# Two-axis truss-link arm for scan positioning

**Who and why**
- Our plant's automation team will build one arm, this year only, for one inspection line.
- Operators now move a scan head around large workpieces by hand, and its positions don't repeat.

**Product**
- A floor-standing robot arm with a shoulder, an elbow and open truss links. It moves the head in one upright plane and brings its own power and controls.

**Work**
- Payload: 2 kg.
- Tool distance from the shoulder axis: 0.3 to 1.3 m, on both sides of the stand.
- Speed: shoulder 20°/s, elbow 30°/s.
- About 200 moves a shift. Scans are taken at rest, and a pause to settle is acceptable.

**Fits with**
- The head hangs plumb from a lug 6 mm thick with an 8.4 mm hole. One person changes it in 5 minutes with hand tools.
- Our tracking cameras need three 14 mm reflective balls on each moving link.
- Supply: 120 V socket, 810 W rated.

**Site**
- Indoors, 10 to 30 °C, light dust, inside a fence with a gate.
- Feet within 1.1 × 0.5 m. The arm stands unanchored in every pose with its payload.
- Mass up to 50 kg, for two people to carry.

**Safety**
- Stops at the machine, at the gate and outside the fence; reset only from outside.
- The arm holds its pose when power fails.
- After a stop, one person can free somebody who is trapped.
- Links that pass each other keep a 25 mm finger gap (ISO 13854).

**Cost and making**
- Bought parts and outside work: under $10,000.
- We have a general machine and fabrication shop with welding, sheet work and printing. Local suppliers offer casting, moulding, extrusion, grinding, coating and circuit boards.

# The design

## What the joints must hold

The worst pose is straight out and level. I choose 755 mm from shoulder to elbow and 726 mm from elbow to tool, so the reach is 1,481 mm. My mass estimates, to be checked on the scale, give:

- Payload: 2 × 9.81 × 1.481 = 29 N m.
- Upper link group: 3.5 kg at 1.01 m, 35 N m.
- Lower link group with the elbow drive: 10.2 kg at 0.42 m, 42 N m.
- Shoulder total: 106 N m. The elbow carries about 23 N m.

## Where the weight and the play go

| Choice | Taken | Alternative | Why it loses |
|---|---|---|---|
| Elbow drive | At the elbow | In the stand, with a belt | Saves at most 2.9 × 9.81 × 0.755 = 21 N m, which the shoulder can spare, but needs a long belt, a tensioner and a second shaft |
| Links | One plate each | Two plates with spacers | Stiffer sideways, but twice the profiles; the cost aim decides, since scans wait for the arm to settle |
| Gearing | Strain-wave | Planetary, with 5 arcmin play | 2.2 mm of play at the tool |
| Stand | Welded steel tube | Aluminium profile | A third of the density, where weight keeps the arm upright |

The upper link runs in front of the lower one, so the elbow folds 160° to either side. Folded, the tool comes within 0.27 m of the shoulder axis on the worse side.

The elbow hub sets the two plates 37 mm apart. At 25 mm, only 13 mm would remain under the hub's rim and 24 mm over the cable tie on the lower link, too little for a finger. Across 37 mm, I estimate that a 20 mm home magnet gives 3 mT, barely above the switch's 2.5 mT. A 30 mm magnet gives about 6 mT.

## Plates that are stiff in one plane only

In the arm's plane, the lower link's chords are 152 mm apart. They carry 106 / 0.152 = 700 N on 25.4 × 12.7 mm, about 2 MPa against a yield of about 275, so strength doesn't set the thickness.

Sideways stiffness does. Counting the chords alone, a newton across the straight arm moves the tool 1.6 mm through the lower link and 0.7 mm through the upper. Stiffness goes with thickness cubed, so the lower link is 12.7 mm and the upper 9.53 mm. Diagonals and solid ends should bring the total to about 1.2 mm/N, still to be tested.

## Torque, axis by axis

| | Shoulder | Elbow |
|---|---|---|
| Needed | 106 N m | 23 N m |
| Motor × ratio × 0.73 | 1.27 × 160: 148 N m | 0.64 × 100: 46.7 N m, rated at 46 |
| Reducer rating | 178 N m | 87 N m |
| Brake × ratio | 320 N m | 200 N m |
| Motor speed needed, of 3,000 rpm | 533 rpm | 500 rpm |

The motors' peaks of 430 and 135 N m would exceed the reducers' ratings. I therefore limit the drivers to the motors' rated currents, 11 and 6 A, and to 600 rpm. That leaves 148 − 106 = 42 N m and 46 − 23 = 23 N m for the ramps. A hard stop by the brakes can still load the reducers with 320 and 200 N m, and the supplier must confirm that.

Crossed rollers in each reducer carry the overhung link, so no outer bearing is needed. In a hard stop by the shoulder brake, each of the four M8 frame bolts takes 320 / (4 × 0.1057) = 0.76 kN. A steel sleeve passes its clamping force to the tube's rear wall.

## Standing free

The end feet are 475 mm from the axis. With 40 kg of machine and the payload, the righting moment is 42 × 9.81 × 0.475 = 196 N m, against 106 N m.

Forward is harder, because both links hang in front of the front feet. A 6.35 mm wall in the rear rail adds 1.3 kg at 381 mm, worth 5 N m. I estimate that 30 N m remains, so 30 / 1.63 = 18 N at the raised tool would tip it.

A hard stop by the shoulder brake, with up to 320 N m, would also overcome the 196 N m. So two steel bars of 15 kg each hang under the rear rail, 357 mm behind the front feet. They raise the righting moment to 72 × 9.81 × 0.475 = 335 N m, and the push to (30 + 30 × 9.81 × 0.357) / 1.63 = 83 N. Each foot plate also has an 11 mm hole, for a site that wants anchors.

## A head that hangs plumb

A cheek plate 21 mm in front of the upper link makes a clevis. The pin turns in two 608 bearings and ends in an M8 stub. A 27 mm sleeve sets the lug 4 mm past the marker balls. One nut releases the head, while a spanner holds the pin's 10 mm flats.

## Leads across the shoulder

Five leads cross in a braided sleeve, in a free loop of 560 mm between two split clamps. They lie untwisted with the link upright, so the twist divides between both sides. Cable rated for 360°/m allows 202° over the loop; I expect about 140°.

Roller switches on two lobes of the lower link meet the floor. They open 2.2° above level at each end of the half turn.

## Stops, brakes and heat

A two-channel relay runs through the lid's stop, the gate switch and the remote stop. If any of them opens, it cuts motor power, the drivers' torque and the brake supply, so both brakes shut. Reset is on the remote station only. Two guarded buttons, about 450 mm behind the links, lift one brake each from a 24 V line that no stop cuts.

The power box gives off about 70 W. Its fan's 20 m³/h carries 6.7 W/K, so it runs about 10 K over the room. The control box has its own fan.

Motors, reducers, drivers, supplies, switches and hinged plastic boxes are all bought.

## Making one of each

| Pieces | Material | Process | What it asks of the shape |
|---|---|---|---|
| Rails, end tubes, uprights, top bars, slopes | S235 tube, 25.4 mm | Sawn, drilled, welded, powder coated | Straight cuts, vents in closed tubes |
| Foot and shoulder plates | S235, 7.94 mm | Laser; shoulder bore milled | Stock left in the bore |
| Ballast bars | S235 flat, 100 × 50 mm | Sawn, drilled, tapped, powder coated | Two short bars, for one person to carry each |
| Bolt sleeves | S235 | Turned, zinc plated | Plain bush |
| Lower link | 6061-T6 | Routed; too thick for our laser | Rounded window corners |
| Upper link, cheek | 6061-T6 | Laser, then bored | Bearing seats cut afterwards |
| Hubs, motor flanges, cap, spacers, tool sleeve | 6061-T6 | Turned | Round forms |
| Elbow mount | 6061-T6 | Milled | Bore and holes from one side |
| Tool pin | Stainless 303 | Turned, ground | Two 7.99 mm journals |
| Loop clamps, marker feet | PA12 | Powder printed | Flared bores need no tool |
| Back plates | 5052-H32 | Laser, tapped | Flat |
| Interface board | FR4 | Etched, soldered | Sockets that differ in ways |

## Building and servicing it

1. Weld and coat the stand, then bolt on the shoulder plate and reducer.
2. Slide the shoulder motor in from behind; fit the hub.
3. Dress the lower link on the bench, bolt it on and clamp the loop with the link upright.
4. Fit the elbow motor and hub, then the upper link with its finished clevis.
5. Fill the back plates on the bench, screw them into the boxes and connect the leads.
6. On site, slide the ballast bars under the rear rail; their four screws draw them up from the floor.

For service, the cheek comes off by two screws behind the upper link.

## Check against the brief

- **Payload 2 kg:** met; 148 N m against 106, and 46 against 23.
- **0.3 to 1.3 m, both sides:** met; 0.27 to 1.48 m.
- **20 and 30°/s:** met, at 533 and 500 motor rpm.
- **200 moves a shift:** to be tested, above all the twisting leads.
- **Lug, hanging plumb:** met; the stub takes 6 mm. The pin has no damper, so a head may swing after a move.
- **5-minute change:** to be tested. Do it with the arm low.
- **Three balls on each link:** met in number. A head hanging in front can hide some of the tip's three, so the cameras' view is to be tested.
- **120 V, 810 W:** met by calculation, with the drivers' limits. Full output would take 750 + 60 W and 70 W of losses, 880 W in all. At the limits the motors give (1.27 + 0.64) × 62.8 = 120 W, and lose about 48 × 17 − 600 = 216 W, as at full output. With 60 W for the logic and 70 + 46 W of heat from the two boxes, the input is 512 W. The joints need only 106 × 0.35 + 23 × 0.52 = 49 W. The mains current is to be measured.
- **10 to 30 °C, light dust:** to be tested; both fans have filters.
- **Feet within 1.1 × 0.5 m:** met; 1.00 × 0.43 m over the pads.
- **Stands unanchored:** met by calculation, if left alone; 335 N m against 106. Forward is weak: 83 N at the raised tool tips it. A blocked arm can also lift the stand. Level and blocked 0.5 m from the axis, it pushes with (148 + 106) / 0.5 = 508 N, and 508 × 0.975 = 495 N m exceeds the 335 + 106 = 441 N m that hold the stand down. A lower limit for the downward push has to be worked out and tried on a blocked arm. A hard stop is to be tried too: 335 N m is only 5% above the brake's 320, the mass is an estimate, and a rising arm pulls up on the stand as it stops. The brief leaves room to spread the feet by 0.10 × 0.07 m; that has to be worked out first.
- **50 kg:** missed with the ballast, which makes it 70 kg on site; the buyer must accept that before release. Two people carry the arm alone, at an estimated 40 kg, and bring the ballast in separately.
- **Stops and outside reset:** met in the circuit; to be proved at commissioning.
- **Holds without power:** met; 320 and 200 N m against 106 and 23.
- **Freeing a person:** missed with the mains off. After a stop with the mains on, the buttons release the brakes, which is to be tested. A released link sinks, so the same person must lift it with the other hand: a level arm takes at least 106 / 0.5 = 212 N at 0.5 m from the axis. If one person can't do both, a lifting aid must be added. A 24 V battery must feed the release line when the mains is off. Both brakes draw 0.6 A, so ten minutes take 0.1 Ah; the battery's charging, changeover and place have to be worked out.
- **25 mm finger gap:** met only at nominal size; 25 mm under the elbow hub's rim leaves nothing for tolerances, so the hub's neck must be lengthened by their sum. There are 36 mm over the cable tie and 37 mm between the plates. Whether the home switch senses its magnet at that distance is to be tested.
- **$10,000:** not costed; bought parts and outside work must be priced before release. Single-plate links, sawn tube and bought boxes serve it.

One more trade-off remains. The first sideways mode is estimated at 2.4 Hz, so moves need gentle ramps and a pause. Another hazard stays open: only the controller limits the elbow, which needs limit switches or hard stops at 160°.

The model that follows doesn't have the battery for the release line, the elbow's stops or the longer hub neck yet. These and the limit for a blocked arm must be worked out and tried before its release.

design.py (build123d, millimetres) builds the pieces and their assembly, and ends with product, the parts list, where each made piece names the folder of its shop programs. Its other words: bodies: what moves as one, the first standing still; joins: how the copies of a body hold; joints: a tree, each at 0 in the pose drawn; after: joints that move first; holds_by: the pair that keeps a setting, or hand, or load; stops: copies that meet at the end of a range; couples: gears, screws, belts and cables; cables: drawn only; order: each copy with the way it comes from, and how far; show: about six seconds of the product at work; yearly: how many are made in a year; spec: the ratings, loads, sizes and flows of such a product; drives: what moves each axis; tools: tool points with their payload; unit: two parts of one bought reducer or screw. Part 1 of 4:

FILE: design.py
"""Two-axis truss-link arm on a welded tube frame, with its power box and control box."""

from math import asin, atan2, cos, degrees, hypot, radians, sin, sqrt, tan
from types import SimpleNamespace as Sizes

from build123d import *


# ---------------------------------------------------------------- axes and pose
SHOULDER_HEIGHT = 151
LOWER_LENGTH = 755  # shoulder to elbow
UPPER_LENGTH = 726  # elbow to tool pin
SHOULDER_ANGLE = 43.5  # lower link above level
SHOULDER_SWING = 180  # from level on the right to level on the left
ELBOW_ANGLE = 87.8  # upper link from straight
ELBOW_SWING = 160  # to either side of straight
PAYLOAD = 2  # kg

# ---------------------------------------------------------------- fits and holes
LEAD_IN = 0.5
PILOT_PLAY = 0.03  # comes off a spigot's diameter
BOSS_PLAY = 0.15  # comes off a hub's boss; the countersunk screws centre the link
PLUG_GRIP = 0.06  # a plug is this much wider than its socket
PITCH = {3: 0.5, 4: 0.7, 5: 0.8, 6: 1.0, 8: 1.25, 10: 1.5}
CLEARANCE = {3: 3.4, 4: 4.5, 5: 5.5, 6: 6.6, 8: 9, 10: 11}
TAP_DRILL = {3: 2.5, 4: 3.3, 5: 4.2, 6: 5, 8: 6.8, 10: 8.5}
CAP_HEAD = {3: 5.5, 4: 7, 5: 8.5, 6: 10, 8: 13, 10: 16}  # ISO 4762
BUTTON_HEAD = {3: 5.7, 4: 7.6, 6: 10.5}  # ISO 7380
SUNK_HEAD = {4: 8.96, 5: 11.2, 6: 13.44, 8: 17.92}  # ISO 10642
POINT_ANGLE = 140  # of the drills
DOWEL = 5
REAMED_OFF = 0.02  # a dowel's hole is this much under size where it is pressed in, and over size where it slips
DOWEL_PRESS, DOWEL_SLIP = DOWEL - REAMED_OFF, DOWEL + REAMED_OFF
O_RING = Sizes(cord=1.5, groove_width=2, groove_depth=1.15)  # squeezed 23 %
DOWEL_IN_LINK, DOWEL_IN_HUB = 5, 7

# ---------------------------------------------------------------- frame
TUBE, TUBE_WALL, TUBE_CORNER = 25.4, 3, 4
REAR_WALL = 6.35  # the rear rail is of heavy tube, against the arm's weight in front of the feet
FRAME_UNDERSIDE = 65
RAIL_LENGTH = 924  # as long on the left as on the right
FRAME_WIDTH = 406.4
TRESTLE_HEIGHT, TRESTLE_TOP = 172, 177.8
SLOPE_ANGLE = 41
SLOPE_HOLE, SLOPE_HOLES_AT = 6.6, (33, 181)  # from the toe
VENT = 4  # lets the weld gases out
FOOT_PLATE = Sizes(leg=105, tip=14, proud=6, thick=7.94, corner=3)
ANCHOR_HOLE, ANCHOR_AT = 11, (29, 29)  # from the foot's stem
FOOT = Sizes(pad=48, pad_height=20, stem=10, height=83)
SHOULDER_PLATE_THICK, SHOULDER_PLATE_CORNER, FRAME_BOLT = 7.94, 4, 8
SLEEVE_HOLE, SLEEVE_D, SLEEVE_LENGTH = 14, 13.8, TUBE - TUBE_WALL  # a sleeve carries each bolt's force from the plate to the tube's rear wall
FRAME_EARTH_X = -350  # stud on the middle rail
BALLAST = Sizes(length=380, width=100, height=50, x=194, inset=24, screws=180, thread_depth=26)  # two bars of 15 kg under the rear rail, set in toward the front to clear the leads behind it

RAIL_TOP = FRAME_UNDERSIDE + TUBE
UPRIGHT_LENGTH = TRESTLE_HEIGHT - 2 * TUBE
SLOPE_LENGTH = (TRESTLE_HEIGHT - TUBE) / sin(radians(SLOPE_ANGLE))
SLOPE_TOE = TRESTLE_TOP / 2 + SLOPE_LENGTH * cos(radians(SLOPE_ANGLE))
FRAME_BOLT_X, FRAME_BOLT_Y = (TRESTLE_TOP - TUBE) / 2, (TRESTLE_HEIGHT - TUBE) / 2
END_TUBE_X, FOOT_SPAN = (RAIL_LENGTH + TUBE) / 2, FRAME_WIDTH - TUBE

# ---------------------------------------------------------------- links
PLATE, LOWER_PLATE = 9.53, 12.7  # 3/8 and 1/2 inch; the lower link bears most of the bending across the arm's plane
WINDOW_CORNER = 2
FINGER_GAP = 25  # between the lower link and the elbow hub's rim, ISO 13854
LOWER_WIDTH, UPPER_WIDTH = 177.8, 127
LOWER_TRUSS = Sizes(start=169, bays=6, pitch=72.7, height=127, post=19, diagonal=19, first=1)
UPPER_TRUSS = Sizes(start=159, bays=9, pitch=50.8, height=88.9, post=14.5, diagonal=13, first=-1)
LOBE_ANGLE, LOBE_REACH, LOBE_CORNER = 30, 151, 22
SWITCH_AT, SWITCH_HOLES, SWITCH_SCREW = (109, 61), (56, 21), 4  # along and across a lobe; ME-8108 pattern
CLIP_SCREW = 4
LOWER_CLIP_HOLES = [(151 + 152 * k, -45) for k in range(4)]
CLIP_THREAD = 9  # of the blind holes in the link's back
LEAD_CLIP_AT, LEAD_CLIP_TURN = (102, 21), 37  # along and across a lobe, and turned toward the link's middle: holds a limit switch's lead on the link's back
LOOP_SLEEVE = 15  # braid over the five leads that cross the shoulder, which lie 14 across; each is robot cable for a torsion of 360 degrees a metre either way
CLAMP = Sizes(bore=14.3, width=40, tail=8, nose=20, corner=3, flare=10, flare_radius=60, lead_in=1, screws=28)  # at both ends of that loop
LINK_CLAMP = Sizes(x=148, height=25, cap=12, lean=0, screw=45)
FRAME_CLAMP = Sizes(height=20, cap=15, lean=20, screw=45)  # leans toward the arm, which keeps the loop off the boxes
CABLE_TIE = Sizes(x=498, width=3.6, thick=1.2, room=16)  # round the lower chord
UPPER_TIE_HOLES, TIE_HOLE = [(x, -30) for x in (146, 305, 508)], 5
ELBOW_WINDOW = 90  # clears the reducer's nose
HOME_RADIUS, HOME_THREAD = 76, (8, 1.0)  # a reed switch in the lower link and a magnet in the upper, both flush
HOME_SWITCH_AT, MAGNET_AT = (LOWER_LENGTH, HOME_RADIUS), (HOME_RADIUS, 0)
MAGNET = Sizes(d=30, thick=5, pocket=30.1)  # neodymium, about 6 mT at the reed with the links 37 apart
UPPER_END, UPPER_END_CORNER = 713, 8  # beyond it a nose of the cheek's outline

# ---------------------------------------------------------------- tip clevis and markers
TOOL_AT = (UPPER_LENGTH, 8)
CHEEK = Sizes(start=684, end=757, width=106, corner=40, heel=2)
CHEEK_SCREW, CHEEK_SCREWS_AT = 6, [(694, -35), (694, 35)]
SPACER_D, SPACER_LENGTH = 16, 21
SPIGOT = Sizes(d=9.94, length=2.6, recess=10, depth=2.8)  # at both ends of a spacer
TIP_BEARING = Sizes(bore=8, outside=22, width=7, relief=18, inner_ring=12.5, ball=4, ball_circle=15, mouth=21)  # 608, seated from inside the clevis
TOOL_PIN_D, TOOL_PIN_PLAY = 12, 0.3  # the rear journal floats in its bearing
PIN_FLATS, PIN_FLATS_LENGTH = 10, 12  # a spanner holds the pin here
TOOL_SLEEVE = Sizes(bore=8.1, length=27)  # sets the tool out past the markers
TOOL_STUB = Sizes(thread=8, length=20, run_out=3, lug=6)  # M8; a tool's lug, 8.4 in the bore and to 6 thick, is clamped between sleeve and washer
MARKER = Sizes(span=59, arm=9.5, thick=2.5, blend=9, post=18, neck=9, height=8, ball=14, flat=1.5, screw=4, thread_depth=9)
SHOULDER_MARKERS = [(77, 3, 46), (-53, 56, 2), (-52, -55, 2)]  # x, y and turn on the link
TIP_MARKERS = [(743, -35, 47), (749, 39, 45), (697, 44, 37)]

# ---------------------------------------------------------------- drives, z from the reducer's output face toward the motor
SHOULDER_GEAR = Sizes(ratio=160, nose=113, flange=138, flange_front=34, flange_back=46, body=110, back=63,  # size 32 strain-wave unit
                      bolts=12, bolt=6, bolt_circle=125, pitch_d=81.3, recess=86,
                      output=80, output_length=22, pilot=26, output_screw=10, output_circle=55, output_depth=15,
                      lid_screw=5, lid_circle=100)
ELBOW_GEAR = Sizes(ratio=100, nose=86, flange=107, flange_front=27, flange_back=37, body=85, back=52,  # size 25 strain-wave unit
                   bolts=8, bolt=5, bolt_circle=96, pitch_d=63.5, recess=68,
                   output=60, output_length=20, pilot=20, output_screw=8, output_circle=42, output_depth=12,
                   lid_screw=4, lid_circle=76)
RING_SCREWS = 8  # in both output rings, both motor flanges and both links
RECESS_DEPTH, LID_THREAD_DEPTH = 6, 12
MOTOR = Sizes(square=60, corner_circle=81, flange=8, pilot=50, pilot_length=3, screw=5, screw_circle=70,  # 60 mm servo flange
              shaft=14, shaft_length=30, key=5, key_length=14, end_screw=4, end_thread=10, cap=28)
POWER_SOCKET = Sizes(at=-20, d=23, pad=26, length=15, ring=27, tail=14, plug=50)  # M23 x 1, from the case's end
ENCODER_SOCKET = Sizes(at=17, d=12, pad=16, length=12, ring=15, tail=9, plug=40)  # M12 x 1
SOCKET_PAD = 3
SHOULDER_STACK, ELBOW_STACK = 52, 30  # stator lengths of the 400 W and 200 W motors
MOTOR_FLANGE = Sizes(thick=14, spigot=5.5, hub_room=34, hub_room_depth=2, throat=20, seal=26, seal_at=4, seal_width=6,
                     pilot_depth=3.5, thread_depth=9.5, groove_at=1.5)
SHOULDER_HUB = Sizes(gear=SHOULDER_GEAR, plate=LOWER_PLATE, d=135, thick=18, neck=135, flange=18, boss=18, screw=8, circle=114.3, counterbore=17, seat=7.5, centre=6, centre_depth=12, o_ring=30, dowel_at=48)
ELBOW_MOUNT = Sizes(length=146, width=130, circle=174, thick=15.5, screw=6, patterns=((110, 110), (118, 60)), dowels=132, slot=6.5)
ELBOW_HUB_FLANGE = 12  # the finger gap lies behind it
ELBOW_HUB = Sizes(gear=ELBOW_GEAR, plate=PLATE, d=118, thick=LOWER_PLATE + FINGER_GAP + ELBOW_HUB_FLANGE + ELBOW_MOUNT.thick - ELBOW_GEAR.flange_front, neck=84, flange=ELBOW_HUB_FLANGE,
                  boss=60, screw=5, circle=104, counterbore=14, seat=10, centre=8, centre_depth=16.5, o_ring=24, dowel_at=44)
HUB_PILOT_LENGTH = 3
HALF_STEP = 180 / RING_SCREWS
CAP = Sizes(d=64, flange=5, boss=38, height=20, edge=1, screw=3, screws=4, circle=52, thread_depth=9)

# ---------------------------------------------------------------- enclosures: x along the box, y up the slope, z out of it
BOX = Sizes(length=350, width=218, corner=6, height=120, wall=3, draft=1.5, band=7, band_height=10, lid=30, lid_band=11, crown=4)
BOX_AT = 106  # middle of the box from the slope's toe
BOX_FOOT = Sizes(y=98, thick=8, hole=7, stud=5, stud_length=17)  # on weld studs
HINGE = Sizes(x=115, y=-121, z=116, knuckle=4, middle=16, pin=3, grip=0.08, length=36)
LATCH = Sizes(x=140, y=121, z=126, width=36, length=36, hook=4.5, ramp=1.6, keeper=1, cheek=5.6, pin_length=47, swing=75)
LID_SEAL = Sizes(groove=2, squeeze=0.8)  # foam, squeezed 29 %
BACK_PLATE = Sizes(length=336, width=202, corner=6, thick=4.76, z=12, screw=4, screws=(320, 186))
STOP_AT, PANEL_HOLE = (152, 76), 22.3  # 22 mm panel standard
GATE_SOCKET_AT, REMOTE_SOCKET_AT = (82, 92), (82, 58)  # y and z on the power box's rear wall
CELL_SOCKET = Sizes(thread=16, pitch=1.5, depth=14, flats=20)  # M12 x 1 panel socket on an M16 stem
RELEASES_AT = [(-48, 85), (-84, 85)]  # elbow, shoulder: y and z on the control box's rear wall, 450 behind the arm
RELEASE = Sizes(thread=16, pitch=1, barrel=20, depth=32, body=14, guard=22, guard_height=9, sunk=3, nut=19, nut_height=3)
PANEL_PLAY = 0.3  # of a threaded stem in a box's wall
POWER_FAN = Sizes(at=(16, 65), square=80, hub=32, bore=76, holes=71.5)  # each blows in through its box's rear wall
CONTROL_FAN = Sizes(at=(8, 78), square=60, hub=26, bore=57, holes=50)  # over the drivers
FAN = Sizes(depth=25, screw=4, guard=6, bars=6, blades=7)
OUTLET = Sizes(z=62, pitch=7, width=3, length=60)  # slots in each box's lower wall
POWER_OUTLETS = [(10, 17)]  # x and number of slots: behind the motor supply
CONTROL_OUTLETS = [(-95, 12), (112, 6)]  # behind the computer and behind the braking resistor
NETWORK_AT = (-18, 58)  # feed-through in the control box's lower wall, for work with the lid shut
INLET_AT, INLET_CUTOUT, INLET_SCREWS = (135, 63), (28, 48), 40
POWER_GLANDS = [(-49, 97, 16, 1), (57, 94, 12, 1), (96, 34, 12, -1)]  # x, z, thread and wall
CONTROL_GLANDS = [*[(x, 78, 12, 1) for x in (-108, -80, -52, -24)], *[(x, 78, 16, 1) for x in (4, 35, 79, 109)], (57, 97, 16, 1)]  # all between the latches
COUPLER = Sizes(at=44, d=19, length=20, plug=28)  # in the 48 V lead, from the control box's wall
DEVICE_SCREW = 4
SUPPLY = Sizes(at=(-35, -70), length=237, body=201, width=41, height=100, holes=(226, 24))  # on edge, which leaves over 30 for wires at both ends of the rail units
DIN_RAIL = Sizes(at=(0, 30), length=270, width=35, height=7.5, holes=240)  # EN 60715 top-hat rail
BREAKER = Sizes(x=-80, width=36, length=82, shoulder=44, height=68)
CONTACTOR = Sizes(x=-25, width=45, length=70, shoulder=40, height=57)
SAFETY_RELAY = Sizes(x=28, width=22.5, length=88, shoulder=42, height=80)
LOGIC_SUPPLY = Sizes(x=85, width=52.5, length=88, shoulder=36, height=54.5)
POWER_EARTHS_AT, CONTROL_EARTH_AT = [(152, -20), (152, 4), (152, -44)], (140, 91)  # a screw for each wire
DRIVER = Sizes(at=[(25, 10), (115, 10)], length=118, width=79.5, height=25.5, holes=(50, 128), socket=10)  # elbow, shoulder
TERMINAL_STRIP = Sizes(at=(28, -82), length=78, width=22, height=16, holes=68)
RESISTOR = Sizes(at=(112, -75), length=66, width=28, height=16, holes=56)  # its body stands 21 off the wall
COMPUTER = Sizes(at=(-92, -50), length=100, width=76, height=34, holes=(110, 56))
BOARD = Sizes(at=(-80, 40), length=120, width=84, thick=1.6, corner=3, hole=3.2, holes=(110, 74), standoff=12)
BOARD_SOCKETS = {"J1": (42, 22), "J2": (42, 0), "J3": (42, -20), "J4": (-16, 22), "J5": (6, 22), "J6": (-36, -32), "J7": (33, -33)}
SOCKET_WAYS = {"J1": 4, "J2": 7, "J3": 6, "J4": 3, "J5": 2, "J6": 5, "J7": 8}  # no two alike, and each coded
SOCKET = Sizes(pitch=3.5, ends=1.4, width=7.25, height=9.2, wall=0.7, floor=2.5, plug_width=11, plug=19)  # pluggable screw terminals, Phoenix MC 1.5
REMOTE = Sizes(at=(-290, 540), length=106, width=68, height=53, corner=6, buttons=44, gland=20)  # hangs outside the fence
GATE_SWITCH = Sizes(at=(-205, 540), length=90, width=30, height=30, key=24, gland=20)  # goes on the fence's gate

BOX_RIM_X, BOX_RIM_Y = BOX.length + 2 * BOX.band, BOX.width + 2 * BOX.band
BOX_TOP = BOX.height + BOX.lid
ON_FACE = (Align.CENTER, Align.CENTER, Align.MIN)
UNDER_FACE = (Align.CENTER, Align.CENTER, Align.MAX)
FLIP = Rot(180, 0, 0)


# ================================================================ sketches and features that several pieces share
def polar(radius, angle):
    return radius * cos(radians(angle)), radius * sin(radians(angle))


def bolt_circle(diameter, count, start=0):
    return [polar(diameter / 2, start + 360 * k / count) for k in range(count)]


def corners(length, width, at=(0, 0)):
    return [(at[0] + i * length / 2, at[1] + j * width / 2) for i, j in ((1, 1), (-1, 1), (-1, -1), (1, -1))]


def pair(length, at=(0, 0)):
    return [(at[0] - length / 2, at[1]), (at[0] + length / 2, at[1])]


def level(points, z):
    return [(x, y, z) for x, y in points]


def half_section(points):
    """A closed outline of (radius, z) points, to revolve about z."""
    with BuildSketch(Plane.XZ) as section:
        with BuildLine():
            Polyline(*points, close=True)
        make_face()
    return section.sketch


def ring_section(bore, outside, start, end):
    return half_section([(bore / 2, start), (outside / 2, start), (outside / 2, end), (bore / 2, end)])


def drill_point(d):
    return d / 2 / tan(radians(POINT_ANGLE / 2))


def blind_hole(d, depth, core, core_depth):
    """A tapped or reamed hole down from z = 0, over the drilled hole that comes before it."""
    with BuildPart() as hole:
        revolve(half_section([(0, 0), (d / 2, 0), (d / 2, -depth), (core / 2, -depth), (core / 2, -core_depth), (0, -core_depth - drill_point(core))]), Axis.Z)
    return hole.part


def tap_drill_depth(d, depth):
    return depth + 2 * PITCH[d]


def tapped_hole(d, depth):
    return blind_hole(d, depth, TAP_DRILL[d], tap_drill_depth(d, depth))


def dowel_hole(d, depth):
    return blind_hole(d, depth + 0.5, DOWEL - 0.2, depth + 1.2)


def sunk_hole(screw):
    CounterSinkHole(CLEARANCE[screw] / 2, SUNK_HEAD[screw] / 2, counter_sink_angle=90)


def circles(part, d):
    return [e for e in part.edges().filter_by(GeomType.CIRCLE) if abs(2 * e.radius - d) < 1e-3]


# ================================================================ frame
def tube_corner(wall):
    return TUBE_CORNER - TUBE_WALL + wall


def tube_section(start, wall=TUBE_WALL):
    with BuildSketch(Plane.YZ.offset(start)) as section:
        RectangleRounded(TUBE, TUBE, tube_corner(wall))
        RectangleRounded(TUBE - 2 * wall, TUBE - 2 * wall, tube_corner(wall) - wall, mode=Mode.SUBTRACT)
    return section.sketch


def frame_tube(length, cross_holes=(), wall_holes=(), wall_hole=VENT, wall=TUBE_WALL):
    """A square-cut length along x, with bolt holes across it, opened in the front wall for their sleeves, and holes in its lower wall."""
    with BuildPart() as tube:
        extrude(tube_section(-length / 2, wall), amount=length)
        for x in cross_holes:
            with Locations(Pos(x, 0, 0) * Rot(90, 0, 0)):
                Hole(CLEARANCE[FRAME_BOLT] / 2)
                Cylinder(SLEEVE_HOLE / 2, TUBE, align=ON_FACE, mode=Mode.SUBTRACT)
        for x in wall_holes:
            with Locations((x, 0, 0)):
                Cylinder(wall_hole / 2, TUBE, align=UNDER_FACE, mode=Mode.SUBTRACT)
    return tube.part


def make_front_rail():
    return frame_tube(RAIL_LENGTH, cross_holes=(-FRAME_BOLT_X, FRAME_BOLT_X))


def make_rail():
    return frame_tube(RAIL_LENGTH, wall_holes=(0,))


BALLAST_SCREWS_AT = [p for side in (-1, 1) for p in pair(BALLAST.screws, (side * BALLAST.x, 0))]


def make_rear_rail():
    with BuildPart() as rail:
        add(frame_tube(RAIL_LENGTH, wall_holes=(0,), wall=REAR_WALL))
        with Locations(*BALLAST_SCREWS_AT):
            Hole(CLEARANCE[FRAME_BOLT] / 2)
    return rail.part


def make_ballast_bar():
    """z = 0 on its top, y = 0 in the rail's middle."""
    with BuildPart() as bar:
        with Locations((0, -BALLAST.inset, 0)):
            Box(BALLAST.length, BALLAST.width, BALLAST.height, align=UNDER_FACE)
        with Locations(*level(pair(BALLAST.screws), 0)):
            add(tapped_hole(FRAME_BOLT, BALLAST.thread_depth), mode=Mode.SUBTRACT)
    return bar.part


def make_end_tube():
    return frame_tube(FRAME_WIDTH, wall_holes=(-FOOT_SPAN / 2, FOOT_SPAN / 2), wall_hole=FOOT.stem)


def make_upright():
    return frame_tube(UPRIGHT_LENGTH, wall_holes=(0,))


def make_front_top_bar():
    with BuildPart() as bar:
        add(frame_tube(TRESTLE_TOP, cross_holes=(-FRAME_BOLT_X, FRAME_BOLT_X)))
        # threads for the loop's clamp in the rear wall
        with Locations(*[Pos(x, TUBE / 2, 0) * Rot(-90, 0, 0) for x, _ in pair(CLAMP.screws)]):
            Hole(CLIP_SCREW / 2, TUBE / 2)
    return bar.part


def make_rear_top_bar():
    return frame_tube(TRESTLE_TOP)


def make_slope():
    with BuildPart() as slope:
        extrude(tube_section(0), amount=SLOPE_LENGTH)
        # level cut on the rail, plumb cut against the trestle
        split(bisect_by=Plane((0, 0, TUBE / 2), z_dir=(sin(radians(SLOPE_ANGLE)), 0, cos(radians(SLOPE_ANGLE)))))
        split(bisect_by=Plane((SLOPE_LENGTH, 0, TUBE / 2), z_dir=(-cos(radians(SLOPE_ANGLE)), 0, sin(radians(SLOPE_ANGLE)))))
        with Locations(*[Pos(x, 0, 0) * Rot(90, 0, 0) for x in SLOPE_HOLES_AT]):
            Hole(SLOPE_HOLE / 2)
    return slope.part


def make_bolt_sleeve():
    with BuildPart() as sleeve:
        Cylinder(SLEEVE_D / 2, SLEEVE_LENGTH, align=ON_FACE)
        chamfer(circles(sleeve, SLEEVE_D), LEAD_IN)
        Hole(CLEARANCE[FRAME_BOLT] / 2)
    return sleeve.part


def foot_plate_outline():
    """A gusset under a frame corner, about the foot's stem, with the hole for a floor anchor."""
    near = -TUBE / 2 - FOOT_PLATE.proud
    far, tip = near + FOOT_PLATE.leg, near + FOOT_PLATE.tip
    with BuildSketch() as outline:
        Polygon((near, near), (far, near), (far, tip), (tip, far), (near, far), align=None)
        fillet(outline.vertices(), FOOT_PLATE.corner)
        with Locations(ANCHOR_AT):
            Circle(ANCHOR_HOLE / 2, mode=Mode.SUBTRACT)
    return outline.sketch


def make_foot_plate():
    with BuildPart() as plate:
        extrude(foot_plate_outline(), amount=FOOT_PLATE.thick)
        Hole(FOOT.stem / 2)
    return plate.part


def make_levelling_foot():
    pad, stem = FOOT.pad / 2, FOOT.stem / 2
    with BuildPart() as foot:
        revolve(half_section([(0, 0), (pad - 1, 0), (pad, 1), (pad, 8), (pad - 3, 12), (11, FOOT.pad_height), (0, FOOT.pad_height)]), Axis.Z)
    return foot.part


def make_foot_stem():
    with BuildPart() as stem:
        with Locations((0, 0, FOOT.pad_height)):
            Cylinder(FOOT.stem / 2, FOOT.height - FOOT.pad_height, align=ON_FACE)
        chamfer(stem.edges().sort_by(Axis.Z)[-1], 1)
        with BuildSketch(Plane.XY.offset(FOOT.pad_height)):
            RegularPolygon(6, 6, major_radius=False)
        extrude(amount=6)
    return stem.part


SHOULDER_PLATE_BOLTS = corners(2 * FRAME_BOLT_X, 2 * FRAME_BOLT_Y)


def shoulder_plate_blank(stock=0):
    with BuildSketch() as blank:
        RectangleRounded(TRESTLE_TOP, TRESTLE_HEIGHT, SHOULDER_PLATE_CORNER)
        Circle(SHOULDER_GEAR.body / 2 - stock, mode=Mode.SUBTRACT)
        with Locations(*SHOULDER_PLATE_BOLTS):
            Circle(CLEARANCE[FRAME_BOLT] / 2, mode=Mode.SUBTRACT)
    return blank.sketch


def gear_bolts(gear):
    return bolt_circle(gear.bolt_circle, gear.bolts, 180 / gear.bolts)


def make_shoulder_plate():
    with BuildPart() as plate:
        extrude(shoulder_plate_blank(), amount=SHOULDER_PLATE_THICK)
        chamfer(max(circles(plate, SHOULDER_GEAR.body), key=lambda e: e.arc_center.Z), LEAD_IN)
        with Locations(*gear_bolts(SHOULDER_GEAR)):
            Hole(SHOULDER_GEAR.bolt / 2)
    return plate.part


# ================================================================ links
def truss_windows(truss, corner=WINDOW_CORNER):
    """Bays between posts, each parted by a diagonal that runs from node to node, up and down in turn."""
    slant = degrees(atan2(truss.height, truss.pitch))
    bay = truss.pitch - truss.post
    with BuildSketch() as windows:
        for k in range(truss.bays):
            with Locations((truss.start + bay / 2 + k * truss.pitch, 0)):
                Rectangle(bay, truss.height)
                Rectangle(hypot(truss.pitch, truss.height), truss.diagonal, rotation=slant * truss.first * (-1) ** k, mode=Mode.SUBTRACT)
        fillet(windows.vertices(), corner)
    return windows.sketch


def on_lobe(along, across, side):
    x, y = polar(hypot(along, across), LOBE_ANGLE + degrees(atan2(across, along)))
    return x, side * y


SWITCH_SCREWS_AT = [on_lobe(*p, side) for side in (1, -1) for p in corners(*SWITCH_HOLES, SWITCH_AT)]
LEAD_CLIP_HOLES = [on_lobe(*LEAD_CLIP_AT, side) for side in (1, -1)]
CLAMP_SCREWS_AT = [(0, side * CLAMP.screws / 2) for side in (1, -1)]
BLIND_CLIP_HOLES = [*[(LINK_CLAMP.x, y) for _, y in CLAMP_SCREWS_AT], *LEAD_CLIP_HOLES]
MOUNT_HOLES = [p for pattern in ELBOW_MOUNT.patterns for p in corners(*pattern)]
MOUNT_SCREWS_AT = [(LOWER_LENGTH + x, y) for x, y in MOUNT_HOLES]
MOUNT_DOWELS_AT = pair(ELBOW_MOUNT.dowels, (LOWER_LENGTH, 0))


def link_screws(hub):
    return bolt_circle(hub.circle, RING_SCREWS)


def hub_dowel(hub):
    return polar(hub.dowel_at, HALF_STEP)


def lower_link_blank(corner=WINDOW_CORNER):
    half = LOWER_WIDTH / 2
    root = (LOBE_REACH - half * sin(radians(LOBE_ANGLE))) / cos(radians(LOBE_ANGLE))  # where a lobe meets the edge
    with BuildSketch() as blank:
        with BuildLine() as outline:
            ThreePointArc(on_lobe(0, half, 1), (-half, 0), on_lobe(0, half, -1))
            ThreePointArc((LOWER_LENGTH, half), (LOWER_LENGTH + half, 0), (LOWER_LENGTH, -half))
            for side in (1, -1):
                FilletPolyline(on_lobe(0, half, side), on_lobe(LOBE_REACH, half, side), (root, side * half), (LOWER_LENGTH, side * half), radius=LOBE_CORNER)
        make_face()
        add(truss_windows(LOWER_TRUSS, corner), mode=Mode.SUBTRACT)
        with Locations((LOWER_LENGTH, 0)):
            Circle(ELBOW_WINDOW / 2, mode=Mode.SUBTRACT)
    return blank.sketch


def make_lower_link():
    with BuildPart() as link:
        extrude(lower_link_blank(), amount=LOWER_PLATE, dir=(0, 0, 1))
        with Locations(Location(FLIP)):
            CounterSinkHole(SHOULDER_HUB.boss / 2, SHOULDER_HUB.boss / 2 + LEAD_IN, counter_sink_angle=90)
        with Locations(*level(link_screws(SHOULDER_HUB), LOWER_PLATE)):
            sunk_hole(SHOULDER_HUB.screw)
        with Locations(Pos(*hub_dowel(SHOULDER_HUB)) * FLIP):
            add(dowel_hole(DOWEL_SLIP, DOWEL_IN_LINK), mode=Mode.SUBTRACT)
        with Locations(*SWITCH_SCREWS_AT):
            Hole(SWITCH_SCREW / 2)
        with Locations(*LOWER_CLIP_HOLES):
            Hole(CLIP_SCREW / 2)
        with Locations(*[Pos(*at) * FLIP for at in BLIND_CLIP_HOLES]):
            add(tapped_hole(CLIP_SCREW, CLIP_THREAD), mode=Mode.SUBTRACT)
        with Locations(*level(MOUNT_SCREWS_AT, LOWER_PLATE)):
            CounterSinkHole(ELBOW_MOUNT.screw / 2, ELBOW_MOUNT.screw / 2 + 2 * LEAD_IN, counter_sink_angle=90)
        with Locations(*MOUNT_DOWELS_AT):
            Hole(DOWEL_PRESS / 2)
        with Locations(HOME_SWITCH_AT):
            Hole(HOME_THREAD[0] / 2)
    return link.part


def cheek_outline():
    with BuildSketch() as outline:
        with Locations(((CHEEK.start + CHEEK.end) / 2, 0)):
            Rectangle(CHEEK.end - CHEEK.start, CHEEK.width)
        fillet(outline.vertices().group_by(Axis.X)[-1], CHEEK.corner)
        fillet(outline.vertices().group_by(Axis.X)[0], CHEEK.heel)
    return outline.sketch


def upper_link_blank(stock=0):
    half = UPPER_WIDTH / 2
    with BuildSketch() as blank:
        with BuildLine():
            ThreePointArc((0, half), (-half, 0), (0, -half))
            FilletPolyline((0, -half), (UPPER_END, -half), (UPPER_END, half), (0, half), radius=UPPER_END_CORNER)
        make_face()
        add(cheek_outline())
        fillet([v for v in blank.vertices() if abs(v.X - UPPER_END) < 1e-3 and abs(abs(v.Y) - CHEEK.width / 2) < 1e-3], WINDOW_CORNER)
        add(truss_windows(UPPER_TRUSS), mode=Mode.SUBTRACT)
        Circle(ELBOW_HUB.boss / 2 - stock, mode=Mode.SUBTRACT)
        with Locations(TOOL_AT):
            Circle(TIP_BEARING.relief / 2, mode=Mode.SUBTRACT)
    return blank.sketch


TIP_SEAT = TIP_BEARING.outside - 0.01  # bored, K7


def bearing_seat():
    """The seat of a 608 bearing, down from z = 0."""
    seat = TIP_SEAT / 2
    with BuildPart() as pocket:
        revolve(half_section([(0, 0), (seat + LEAD_IN, 0), (seat, -LEAD_IN), (seat, -TIP_BEARING.width), (0, -TIP_BEARING.width)]), Axis.Z)
    return pocket.part


def spigot_recess():
    """Takes a spacer's spigot, down from z = 0."""
    rim = SPIGOT.recess / 2
    with BuildPart() as recess:
        revolve(half_section([(0, 0), (rim + LEAD_IN, 0), (rim, -LEAD_IN), (rim, -SPIGOT.depth), (0, -SPIGOT.depth)]), Axis.Z)
    return recess.part


def make_upper_link():
    with BuildPart() as link:
        extrude(upper_link_blank(), amount=PLATE, dir=(0, 0, 1))
        chamfer(min(circles(link, ELBOW_HUB.boss), key=lambda e: e.arc_center.Z), LEAD_IN)
        with Locations(*level(link_screws(ELBOW_HUB), PLATE)):
            sunk_hole(ELBOW_HUB.screw)
        with Locations(Pos(*hub_dowel(ELBOW_HUB)) * FLIP):
            add(dowel_hole(DOWEL_SLIP, DOWEL_IN_LINK), mode=Mode.SUBTRACT)
        with Locations(*UPPER_TIE_HOLES):
            Hole(TIE_HOLE / 2)
        with Locations(Pos(*MAGNET_AT) * FLIP):
            Hole(MAGNET.pocket / 2, MAGNET.thick)
        with Locations(*[Pos(*at) * FLIP for at in CHEEK_SCREWS_AT]):
            sunk_hole(CHEEK_SCREW)
        with Locations(*level(CHEEK_SCREWS_AT, PLATE)):
            add(spigot_recess(), mode=Mode.SUBTRACT)
        with Locations((*TOOL_AT, PLATE)):
            add(bearing_seat(), mode=Mode.SUBTRACT)
    return link.part


# ================================================================ tip clevis and markers
def from_tool(points):
    return [(x - TOOL_AT[0], y - TOOL_AT[1]) for x, y in points]


def tip_cheek_blank():
    with BuildSketch() as blank:
        with Locations(*from_tool([(0, 0)])):
            add(cheek_outline())
        Circle(TIP_BEARING.relief / 2, mode=Mode.SUBTRACT)
    return blank.sketch


def make_tip_cheek():
    with BuildPart() as cheek:
        extrude(tip_cheek_blank(), amount=PLATE)
        chamfer(max(circles(cheek, TIP_BEARING.relief), key=lambda e: e.arc_center.Z), (TIP_BEARING.mouth - TIP_BEARING.relief) / 2)
        with Locations(Location(FLIP)):
            add(bearing_seat(), mode=Mode.SUBTRACT)
        with Locations(*level(from_tool(CHEEK_SCREWS_AT), PLATE)):
            sunk_hole(CHEEK_SCREW)
        with Locations(*[Pos(*at) * FLIP for at in from_tool(CHEEK_SCREWS_AT)]):
            add(spigot_recess(), mode=Mode.SUBTRACT)
    return cheek.part


def make_tip_spacer():
    with BuildPart() as spacer:
        Cylinder(SPIGOT.d / 2, SPACER_LENGTH + 2 * SPIGOT.length)
        chamfer(circles(spacer, SPIGOT.d), LEAD_IN)
        Cylinder(SPACER_D / 2, SPACER_LENGTH)
        chamfer(circles(spacer, SPACER_D), LEAD_IN)
        Hole(CHEEK_SCREW / 2)
    return spacer.part


# along the tool pin, from the upper link's front
PIN_START = TOOL_PIN_PLAY - TIP_BEARING.width
TOOL_FACE = SPACER_LENGTH + TIP_BEARING.width + TOOL_SLEEVE.length
PIN_THREAD_START, PIN_END = TOOL_FACE - TOOL_STUB.run_out, TOOL_FACE + TOOL_STUB.length
PIN_JOURNAL = TIP_BEARING.bore - 0.01  # ground, g6: both bearings slide on


def make_tool_pin():
    """The nut on its stub clamps tool, sleeve and front inner ring against the barrel."""
    with BuildPart() as pin:
        revolve(ring_section(0, PIN_JOURNAL, PIN_START, PIN_END), Axis.Z)
        chamfer(circles(pin, PIN_JOURNAL), LEAD_IN)
        revolve(ring_section(0, TOOL_PIN_D, TOOL_PIN_PLAY, SPACER_LENGTH), Axis.Z)
        chamfer(circles(pin, TOOL_PIN_D), LEAD_IN)
        with Locations(*level(pair(PIN_FLATS + TOOL_PIN_D), TOOL_PIN_PLAY)):
            Box(TOOL_PIN_D, TOOL_PIN_D, PIN_FLATS_LENGTH, align=ON_FACE, mode=Mode.SUBTRACT)
    return pin.part


def make_tool_sleeve():
    with BuildPart() as sleeve:
        Cylinder(TOOL_PIN_D / 2, TOOL_SLEEVE.length, align=ON_FACE)
        chamfer(circles(sleeve, TOOL_PIN_D), LEAD_IN)
        Hole(TOOL_SLEEVE.bore / 2)
    return sleeve.part


def make_marker_foot():
    with BuildPart() as foot:
        with BuildSketch() as cross:
            SlotOverall(MARKER.span, MARKER.arm)
            SlotOverall(MARKER.span, MARKER.arm, rotation=90)
            fillet(cross.vertices().sort_by_distance((0, 0, 0))[:4], MARKER.blend)
        extrude(amount=MARKER.thick)
        with Locations((0, 0, MARKER.thick)):
            Cone(MARKER.post / 2, MARKER.neck / 2, MARKER.height - MARKER.thick, align=ON_FACE)
        with Locations(Location(FLIP)):
            sunk_hole(MARKER.screw)
    return foot.part


def make_marker_ball():
    with BuildPart() as ball:
        with Locations((0, 0, MARKER.ball / 2 - MARKER.flat)):
            Sphere(MARKER.ball / 2)
        split(bisect_by=Plane.XY)
        Hole(MARKER.screw / 2, MARKER.thread_depth)
    return ball.part


# ================================================================ clamps of the shoulder's cable loop: x toward the loop, z = 0 on the foot
def clamp_axis(clamp):
    return Pos(0, 0, clamp.height) * Rot(0, clamp.lean, 0)


def loop_clamp(clamp, keep):
    """Parted along its bore. Screwed shut, the halves squeeze the sleeved leads by 0.7, and the mouth flares so that they can't bend over an edge."""
    parting, bore, run = Plane(clamp_axis(clamp)), CLAMP.bore / 2, 3
    past = run + bore * tan(radians(clamp.lean))
    tail, nose, throat = -CLAMP.tail - past, CLAMP.nose + past, CLAMP.nose - CLAMP.flare
    mouth = bore + CLAMP.flare_radius - sqrt(CLAMP.flare_radius ** 2 - (nose - throat) ** 2)
    with BuildPart() as half:
        with BuildSketch():
            with Locations(((CLAMP.nose - CLAMP.tail) / 2, 0)):
                RectangleRounded(CLAMP.tail + CLAMP.nose, CLAMP.width, CLAMP.corner)
        extrude(amount=clamp.height + clamp.cap)
        with BuildSketch(parting):
            with BuildLine():
                Polyline((nose, mouth), (nose, 0), (tail, 0), (tail, bore + CLAMP.lead_in), (run - CLAMP.tail, bore), (throat, bore))
                TangentArc((throat, bore), (nose, mouth), tangent=(1, 0))
            make_face()
        revolve(axis=Axis(parting.origin, parting.x_dir), mode=Mode.SUBTRACT)
        with Locations(*CLAMP_SCREWS_AT):
            Hole(CLEARANCE[CLIP_SCREW] / 2)
        split(bisect_by=parting, keep=keep)
    return half.part


def make_link_clamp():
    return loop_clamp(LINK_CLAMP, Keep.BOTTOM)


def make_link_clamp_cap():
    return loop_clamp(LINK_CLAMP, Keep.TOP)


def make_frame_clamp():
    return loop_clamp(FRAME_CLAMP, Keep.BOTTOM)


def make_frame_clamp_cap():
    return loop_clamp(FRAME_CLAMP, Keep.TOP)


# ================================================================ made pieces of the drives
def output_screws(gear):
    return bolt_circle(gear.output_circle, RING_SCREWS, HALF_STEP)


def hub_back(hub):
    """Pilot and seat for the reducer, then the neck if there is one; z = 0 on the output ring."""
    pilot, neck, rim, under = (hub.gear.pilot - PILOT_PLAY) / 2, hub.neck / 2, hub.d / 2, hub.thick - hub.flange
    return [(pilot - LEAD_IN, -HUB_PILOT_LENGTH), (pilot, LEAD_IN - HUB_PILOT_LENGTH), (pilot, 0), (neck - LEAD_IN, 0), (neck, LEAD_IN),
            *([(neck, under), (rim - LEAD_IN, under), (rim, under + LEAD_IN)] if neck < rim else [])]


def hub_front(hub):
    """The link's seat, and the boss that guides it."""
    rim, boss, top = hub.d / 2, (hub.boss - BOSS_PLAY) / 2, hub.thick + hub.plate
    return [(rim, hub.thick - LEAD_IN), (rim - LEAD_IN, hub.thick), (boss, hub.thick), (boss, top - LEAD_IN), (boss - LEAD_IN, top)]


def drive_hub(hub, cap_screws=()):
    top = hub.thick + hub.plate
    with BuildPart() as part:
        revolve(half_section([(0, -HUB_PILOT_LENGTH), *hub_back(hub), *hub_front(hub), (0, top)]), Axis.Z)
        groove = hub.o_ring + O_RING.cord
        revolve(ring_section(groove - O_RING.groove_width, groove + O_RING.groove_width, 0, O_RING.groove_depth), Axis.Z, mode=Mode.SUBTRACT)
        with Locations((0, 0, top)):
            add(tapped_hole(hub.centre, hub.centre_depth), mode=Mode.SUBTRACT)
        with Locations(*output_screws(hub.gear)):
            Hole(CLEARANCE[hub.gear.output_screw] / 2)
        with Locations(*level(output_screws(hub.gear), hub.seat)):
            Cylinder(hub.counterbore / 2, top, align=ON_FACE, mode=Mode.SUBTRACT)
        with Locations(*link_screws(hub)):
            Hole(hub.screw / 2)
        with Locations((*hub_dowel(hub), hub.thick)):
            add(dowel_hole(DOWEL_PRESS, DOWEL_IN_HUB), mode=Mode.SUBTRACT)
        if cap_screws:
            with Locations(*level(cap_screws, top)):
                add(tapped_hole(CAP.screw, CAP.thread_depth), mode=Mode.SUBTRACT)
    return part.part


CAP_SCREWS_AT = bolt_circle(CAP.circle, CAP.screws)


def make_shoulder_hub():
    return drive_hub(SHOULDER_HUB)


def make_elbow_hub():
    return drive_hub(ELBOW_HUB, CAP_SCREWS_AT)


def cap_section():
    rim, boss = CAP.d / 2, CAP.boss / 2
    return [(0, 0), (rim - LEAD_IN, 0), (rim, LEAD_IN), (rim, CAP.flange - CAP.edge), (rim - CAP.edge, CAP.flange),
            (boss, CAP.flange), (boss, CAP.height - CAP.edge), (boss - CAP.edge, CAP.height), (0, CAP.height)]


def make_elbow_cap():
    with BuildPart() as cap:
        revolve(half_section(cap_section()), Axis.Z)
        Hole(CLEARANCE[ELBOW_HUB.centre] / 2)
        with Locations(*CAP_SCREWS_AT):
            Hole(CLEARANCE[CAP.screw] / 2)
    return cap.part


def elbow_mount_outline():
    with BuildSketch() as outline:
        Rectangle(ELBOW_MOUNT.length, ELBOW_MOUNT.width)
        Circle(ELBOW_MOUNT.circle / 2, mode=Mode.INTERSECT)
    return outline.sketch


MOUNT_HOLE_AT, MOUNT_SLOT_AT = pair(ELBOW_MOUNT.dowels)


def elbow_mount_slot():
    with BuildSketch() as slot:
        with Locations(MOUNT_SLOT_AT):
            SlotOverall(ELBOW_MOUNT.slot, DOWEL_SLIP)
    return slot.sketch


def make_elbow_mount():
    with BuildPart() as mount:
        extrude(elbow_mount_outline(), amount=ELBOW_MOUNT.thick)
        Hole(ELBOW_GEAR.nose / 2)
        chamfer(circles(mount, ELBOW_GEAR.nose), LEAD_IN)
        with Locations(*gear_bolts(ELBOW_GEAR)):
            Hole(ELBOW_GEAR.bolt / 2)
        with Locations(*MOUNT_HOLES):
            Hole(CLEARANCE[ELBOW_MOUNT.screw] / 2)
        # one dowel locates; the other only clocks, in a slot that takes up the error of their pitch
        with Locations(MOUNT_HOLE_AT):
            Hole(DOWEL_SLIP / 2)
        extrude(elbow_mount_slot(), amount=ELBOW_MOUNT.thick, mode=Mode.SUBTRACT)
    return mount.part


MOTOR_SCREWS_AT = bolt_circle(MOTOR.screw_circle, 4, 45)


def lid_screws(gear):
    return bolt_circle(gear.lid_circle, RING_SCREWS, HALF_STEP)


def flange_outside(gear):
    """Spigot and rim of a motor flange; z = 0 on the reducer's back."""
    f, spigot, rim = MOTOR_FLANGE, (gear.recess - PILOT_PLAY) / 2, gear.body / 2 - LEAD_IN
    return [(spigot - LEAD_IN, -f.spigot), (spigot, LEAD_IN - f.spigot), (spigot, 0),
            (rim - LEAD_IN, 0), (rim, LEAD_IN), (rim, f.thick - LEAD_IN), (rim - LEAD_IN, f.thick)]


def flange_inside():
    """Motor pilot, seal seat, throat, and the room for the wave generator's hub."""
    f, pilot, seal, floor = MOTOR_FLANGE, MOTOR.pilot / 2, MOTOR_FLANGE.seal / 2, MOTOR_FLANGE.thick - MOTOR_FLANGE.pilot_depth
    return [(pilot + LEAD_IN, f.thick), (pilot, f.thick - LEAD_IN), (pilot, floor),
            (seal + LEAD_IN, floor), (seal, floor - LEAD_IN), (seal, f.seal_at), (f.throat / 2, f.seal_at),
            (f.throat / 2, f.hub_room_depth), (f.hub_room / 2, f.hub_room_depth), (f.hub_room / 2, -f.spigot)]


def motor_flange(gear):
    f = MOTOR_FLANGE
    with BuildPart() as flange:
        revolve(half_section(flange_outside(gear) + flange_inside()), Axis.Z)
        revolve(ring_section(gear.recess - 2 * O_RING.groove_depth, gear.recess, -f.groove_at - O_RING.groove_width, -f.groove_at), Axis.Z, mode=Mode.SUBTRACT)
        with Locations(*lid_screws(gear)):
            Hole(CLEARANCE[gear.lid_screw] / 2)
        with Locations(*level(MOTOR_SCREWS_AT, f.thick)):
            add(tapped_hole(MOTOR.screw, f.thread_depth), mode=Mode.SUBTRACT)
    return flange.part


def make_shoulder_motor_flange():
    return motor_flange(SHOULDER_GEAR)


def make_elbow_motor_flange():
    return motor_flange(ELBOW_GEAR)


# ================================================================ strain-wave units, bought
ROLLER_AT, ROLLER_HALF, SEAL_DEPTH, LIP_SQUEEZE = 13, 5, 7, 0.12
SEAL_GRIP = 0.2  # a rubber-cased seal is this much larger than its bore


def make_reducer_case(gear):
    """Outer ring of the crossed-roller bearing, with the mounting flange."""
    race, nose, room = gear.output / 2 + 1, gear.nose / 2 - PILOT_PLAY / 2, gear.pitch_d / 2 + 3
    with BuildPart() as case:
        revolve(half_section([(race + 6, 1), (nose - 1, 1), (nose, 2), (nose, gear.flange_front), (gear.flange / 2, gear.flange_front),
                              (gear.flange / 2, gear.flange_back), (room, gear.flange_back), (room, gear.output_length - 1), (race + 1, gear.output_length - 1),
                              (race + 1, ROLLER_AT + ROLLER_HALF - 1), (race + ROLLER_HALF, ROLLER_AT), (race + 1, ROLLER_AT - ROLLER_HALF + 1),
                              (race + 1, SEAL_DEPTH), (race + 6, SEAL_DEPTH)]), Axis.Z)
        with Locations(*gear_bolts(gear)):
            Hole(CLEARANCE[gear.bolt] / 2)
    return case.part


def make_crossed_rollers(gear):
    """The row of rollers as one ring"""
    race = gear.output / 2 + 1
    with BuildPart() as rollers:
        revolve(half_section([(race - ROLLER_HALF + 0.05, ROLLER_AT), (race, ROLLER_AT - ROLLER_HALF + 0.025), (race + ROLLER_HALF, ROLLER_AT), (race, ROLLER_AT + ROLLER_HALF - 0.025)]), Axis.Z)
    return rollers.part


def lip_seal(shaft, outside, start, end):
    """With its lip as moulded, smaller than the shaft that it presses on."""
    run, rim = shaft / 2, outside / 2
    lip = run - LIP_SQUEEZE * (rim - run)
    with BuildPart() as seal:
        revolve(half_section([(run + 1, end), (rim, end), (rim, start), (rim - 1.5, start), (rim - 1.5, end - 1.5),
                              (run + 2, end - 1.5), (run + 2, start + 1), (lip, start + 1), (lip, start + 2.5)]), Axis.Z)
    return seal.part


def make_output_seal(gear):
    return lip_seal(gear.output, gear.output + 14, 1, SEAL_DEPTH)


def make_output_ring(gear):
    rim = gear.output / 2
    with BuildPart() as ring:
        revolve(half_section([(gear.pilot / 2 + LEAD_IN, 0), (rim, 0), (rim, ROLLER_AT - ROLLER_HALF + 1), (rim + 1 - ROLLER_HALF, ROLLER_AT), (rim, ROLLER_AT + ROLLER_HALF - 1),
                              (rim, gear.output_length), (gear.pilot / 2, gear.output_length), (gear.pilot / 2, LEAD_IN)]), Axis.Z)
        with Locations(*output_screws(gear)):
            Hole(gear.output_screw / 2, gear.output_depth)
    return ring.part


def make_flexspline(gear):
    rim, foot, mouth, wall = gear.pitch_d / 2, gear.output_length, gear.back - RECESS_DEPTH - 1, 0.8
    with BuildPart() as cup:
        revolve(half_section([(gear.pilot / 2, foot), (gear.pilot, foot), (gear.pilot, foot + 2), (rim, foot + 2), (rim, mouth), (rim - wall, mouth),
                              (rim - wall, foot + 2 + wall), (gear.pilot, foot + 2 + wall), (gear.pilot, foot + 5), (gear.pilot / 2, foot + 5)]), Axis.Z)
    return cup.part


def make_circular_spline(gear):
    teeth, rim, floor = gear.pitch_d / 2 + 0.1, (gear.body - PILOT_PLAY) / 2, gear.back - RECESS_DEPTH
    with BuildPart() as spline:
        revolve(half_section([(teeth, gear.flange_back), (rim, gear.flange_back), (rim, gear.back - 1), (rim - 1, gear.back),
                              (gear.recess / 2 + LEAD_IN, gear.back), (gear.recess / 2, gear.back - LEAD_IN), (gear.recess / 2, floor), (teeth, floor)]), Axis.Z)
        with Locations(*level(lid_screws(gear), gear.back)):
            Hole(gear.lid_screw / 2, LID_THREAD_DEPTH)
    return spline.part


CAM_BACK, GENERATOR_HUB, GENERATOR_WALL = -7, 28, 3  # from the reducer's back
SHAFT_END = MOTOR_FLANGE.thick - MOTOR.shaft_length


def make_wave_generator(gear):
    """A screw draws it against the shaft's end; z = 0 at the reducer's back. The oval cam and its thin ball bearing are drawn round"""
    rim, bore, hub, front = gear.pitch_d / 2 - 0.9, MOTOR.shaft / 2, GENERATOR_HUB / 2, SHAFT_END - GENERATOR_WALL
    with BuildPart() as generator:
        revolve(half_section([(bore, SHAFT_END), (0, SHAFT_END), (0, front), (hub, front), (hub, SHAFT_END - 1), (rim - 1, SHAFT_END - 1), (rim, SHAFT_END),
                              (rim, CAM_BACK), (rim - 9, CAM_BACK), (rim - 9, CAM_BACK - 3), (hub, CAM_BACK - 3), (hub, 1), (bore + LEAD_IN, 1), (bore, 1 - LEAD_IN)]), Axis.Z)
        Hole(CLEARANCE[MOTOR.end_screw] / 2)
        with Locations((bore, 0, SHAFT_END)):
            Box(4.6, MOTOR.key, MOTOR.shaft_length, align=ON_FACE, mode=Mode.SUBTRACT)
    return generator.part


def make_shaft_seal():
    return lip_seal(MOTOR.shaft, MOTOR_FLANGE.seal + SEAL_GRIP, 0, MOTOR_FLANGE.seal_width)

def o_ring_bore(gear):
    return gear.recess - 2 * O_RING.cord


def make_o_ring(bore):
    with BuildPart() as ring:
        Torus((bore + O_RING.cord) / 2, O_RING.cord / 2)
    return ring.part


# ================================================================ servo motors, bought: z from the mounting face backward, sockets toward +x
WINDING_START, WINDING_HEAD, BRAKE_LENGTH = 13, 6, 28
KEY_AT = -MOTOR.shaft_length + 2 + MOTOR.key_length / 2


def rear_shield(stack):
    return WINDING_START + stack + 2 * WINDING_HEAD + 2


def case_length(stack):
    return rear_shield(stack) + 8 + BRAKE_LENGTH


def motor_outline(z, notched=True):
    with BuildSketch(Plane.XY.offset(z)) as outline:
        Rectangle(MOTOR.square, MOTOR.square)
        Circle(MOTOR.corner_circle / 2, mode=Mode.INTERSECT)
        if notched:
            with PolarLocations(MOTOR.screw_circle / 2 + 10, 4, 45):
                SlotCenterToCenter(20, 11, mode=Mode.SUBTRACT)
    return outline.sketch


def on_motor_side(z):
    return Pos(MOTOR.square / 2, 0, z) * Rot(0, 90, 0)


def motor_socket(socket, case_end=0):
    with Locations(on_motor_side(case_end + socket.at)):
        Box(socket.pad, socket.pad, SOCKET_PAD, align=ON_FACE)
        Cylinder(socket.d / 2, socket.length, align=ON_FACE)


def make_motor_case(stack):
    shield, end = rear_shield(stack), case_length(stack)
    with BuildPart() as case:
        extrude(motor_outline(0, notched=False), amount=MOTOR.flange)
        extrude(motor_outline(MOTOR.flange), amount=end - MOTOR.flange)
        Cylinder((MOTOR.pilot - PILOT_PLAY) / 2, MOTOR.pilot_length, align=UNDER_FACE)
        revolve(half_section([(0, -MOTOR.pilot_length), (8, -MOTOR.pilot_length), (8, 0), (17.5, 0), (17.5, WINDING_START), (27, WINDING_START), (27, shield - 2),
                              (13, shield - 2), (13, shield + 8), (26, shield + 8), (26, end), (0, end)]), Axis.Z, mode=Mode.SUBTRACT)
        with Locations(*MOTOR_SCREWS_AT):
            Hole(CLEARANCE[MOTOR.screw] / 2)
        motor_socket(POWER_SOCKET, end)
    return case.part


def make_stator(stack):
    start, end = WINDING_START + WINDING_HEAD, WINDING_START + WINDING_HEAD + stack
    with BuildPart() as stator:
        revolve(ring_section(31, 54, start, end), Axis.Z)
        revolve(ring_section(34, 50, start - WINDING_HEAD + 1, end + WINDING_HEAD - 1), Axis.Z)
    return stator.part


def make_rotor(stack):
    """Shaft with keyseat, magnets, brake disc and code disc."""
    start, shield, end = WINDING_START + WINDING_HEAD, rear_shield(stack), case_length(stack)
    with BuildPart() as rotor:
        for d, a, b in ((MOTOR.shaft - 0.01, -MOTOR.shaft_length, 0), (14.96, 0, 11.05), (18, 11.05, start + stack), (30, start, start + stack), (14, start + stack, shield - 0.05),
                        (9.96, shield - 0.05, end), (44, end - 7, end - 4), (8, end, end + 12), (30, end + 9, end + 10)):
            revolve(ring_section(0, d, a, b), Axis.Z)
        chamfer(rotor.edges().filter_by(GeomType.CIRCLE).sort_by(Axis.Z)[0], LEAD_IN)
        with BuildSketch(Plane((MOTOR.shaft / 2 - 3, 0, KEY_AT), x_dir=(0, 0, 1), z_dir=(1, 0, 0))):
            SlotOverall(MOTOR.key_length, MOTOR.key)
        extrude(amount=MOTOR.key, mode=Mode.SUBTRACT)
        with Locations((0, 0, -MOTOR.shaft_length)):
            Hole(MOTOR.end_screw / 2, MOTOR.end_thread)
    return rotor.part


def make_key():
    """DIN 6885 A parallel key."""
    with BuildPart() as key:
        with BuildSketch(Plane((0, 0, 0), x_dir=(0, 0, 1), z_dir=(1, 0, 0))):
            SlotOverall(MOTOR.key_length, MOTOR.key)
        extrude(amount=MOTOR.key)
    return key.part


def make_brake():
    """Spring-applied brake: coil body, armature and end plate round the rotor's disc; z = 0 at the case's end."""
    with BuildPart() as brake:
        revolve(ring_section(16, 52, -BRAKE_LENGTH, -1), Axis.Z)
        revolve(ring_section(0, 46, -7.15, -3.85), Axis.Z, mode=Mode.SUBTRACT)
    return brake.part


def make_encoder():
    with BuildPart() as encoder:
        revolve(ring_section(0, 46, -1, 18), Axis.Z)
        revolve(half_section([(0, -1), (6, -1), (6, 8), (16, 8), (16, 11), (6, 11), (6, 13), (0, 13)]), Axis.Z, mode=Mode.SUBTRACT)
    return encoder.part


def make_encoder_cover():
    with BuildPart() as cover:
        extrude(motor_outline(0), amount=MOTOR.cap)
        Cylinder(26, MOTOR.cap - 3, align=ON_FACE, mode=Mode.SUBTRACT)
        motor_socket(ENCODER_SOCKET)
    return cover.part


def make_round_plug(socket):
    ring, seat = socket.ring / 2, socket.length - SOCKET_PAD
    with BuildPart() as plug:
        revolve(half_section([(socket.d / 2, 0), (ring, 0), (ring, socket.length), (ring - 1.5, socket.length + 1), (ring - 1.5, socket.plug - 8),
                              (socket.tail / 2, socket.plug), (0, socket.plug), (0, seat), (socket.d / 2, seat)]), Axis.Z)
    return plug.part


# ================================================================ switches and clips, bought
SWITCH_BODY, SWITCH_EAR, SWITCH_GLAND, SWITCH_PIVOT, LEVER_AT, LEVER_LENGTH = (64, 28, 25), 21, 20, 47, 27, 69
LEVER_TRAVEL = 70  # to either side; the contact opens after 20
LEVER_SET = 5  # both levers are clamped this far toward the floor
CLIP = Sizes(bore=13, thick=1.2, width=9, offset=16)  # its lining squeezes the elbow's leads, which lie 14 across
LEAD_CLIP = Sizes(bore=3.6, thick=1.2, width=9, offset=9)  # on a lead of 4
HOME_SWITCH_LENGTH = 45


def make_limit_switch():
    with BuildPart() as switch:
        Box(*SWITCH_BODY, align=ON_FACE)
        with Locations((SWITCH_PIVOT - 2, 0, 2)):
            Box(26, 22, LEVER_AT - 3, align=ON_FACE)
        with Locations((SWITCH_PIVOT, 0, LEVER_AT - 1)):
            Cylinder(4, 1, align=ON_FACE)
        with Locations(Pos(-SWITCH_BODY[0] / 2, 0, SWITCH_BODY[2] / 2) * Rot(0, -90, 0)):
            Cone(8, 6, SWITCH_GLAND, align=ON_FACE)
        with Locations(*corners(*SWITCH_HOLES)):
            Hole(CLEARANCE[SWITCH_SCREW] / 2)
        with Locations(*level(corners(*SWITCH_HOLES), SWITCH_EAR)):
            Box(9, 9, SWITCH_BODY[2], align=ON_FACE, mode=Mode.SUBTRACT)
    return switch.part


def make_switch_lever():
    with BuildPart() as lever:
        Cylinder(8, 5, align=ON_FACE)
        with BuildSketch(Plane.XY.offset(5)):
            with Locations((LEVER_LENGTH / 2 - 6, 0)):
                SlotCenterToCenter(LEVER_LENGTH + 12, 12)
            with Locations((LEVER_LENGTH / 2 - 4, 0)):
                SlotOverall(42, 4.5, mode=Mode.SUBTRACT)
        extrude(amount=2)
        with Locations((0, 0, 7)):
            Cylinder(4, 3, align=ON_FACE)
        with Locations((LEVER_LENGTH, 0, 7)):
            Cylinder(2.5, 8, align=ON_FACE)
    return lever.part


def make_switch_roller():
    with BuildPart() as roller:
        revolve(ring_section(5, 18, 0, 7), Axis.Z)
    return roller.part


def make_home_switch():
    with BuildPart() as sensor:
        Cylinder(HOME_THREAD[0] / 2, HOME_SWITCH_LENGTH, align=ON_FACE)
        chamfer(sensor.edges().filter_by(GeomType.CIRCLE), LEAD_IN)
    return sensor.part


def make_cable_clip(size):
    outside = size.bore / 2 + size.thick
    with BuildPart() as clip:
        with BuildSketch(Plane.YZ):
            with Locations((size.offset / 2 - 2.5, size.thick)):
                Rectangle(size.offset + 5, 2 * size.thick)
            with Locations((size.offset, outside + 0.01)):
                Circle(outside)
                Circle(size.bore / 2, mode=Mode.SUBTRACT)
        extrude(amount=size.width / 2, both=True)
        Hole(CLEARANCE[CLIP_SCREW] / 2)
    return clip.part


CHORD = (LOWER_WIDTH - LOWER_TRUSS.height) / 2


def make_cable_tie():
    """Round the chord and the leads behind it; z = 0 on the link's back."""
    tie = CABLE_TIE
    with BuildSketch(Plane.YZ) as room:
        with Locations((0, (LOWER_PLATE - tie.room) / 2)):
            Rectangle(CHORD, LOWER_PLATE + tie.room)
        fillet(room.vertices().group_by(Axis.Y)[0], tie.room / 2)
    with BuildPart() as band:
        with BuildSketch(Plane.YZ):
            offset(room.sketch_local, amount=tie.thick)
            add(room.sketch_local, mode=Mode.SUBTRACT)
        extrude(amount=tie.width / 2, both=True)
        with Locations((0, 0, -tie.room)):
            Box(tie.width + 2, 6, 5, align=UNDER_FACE)
    return band.part
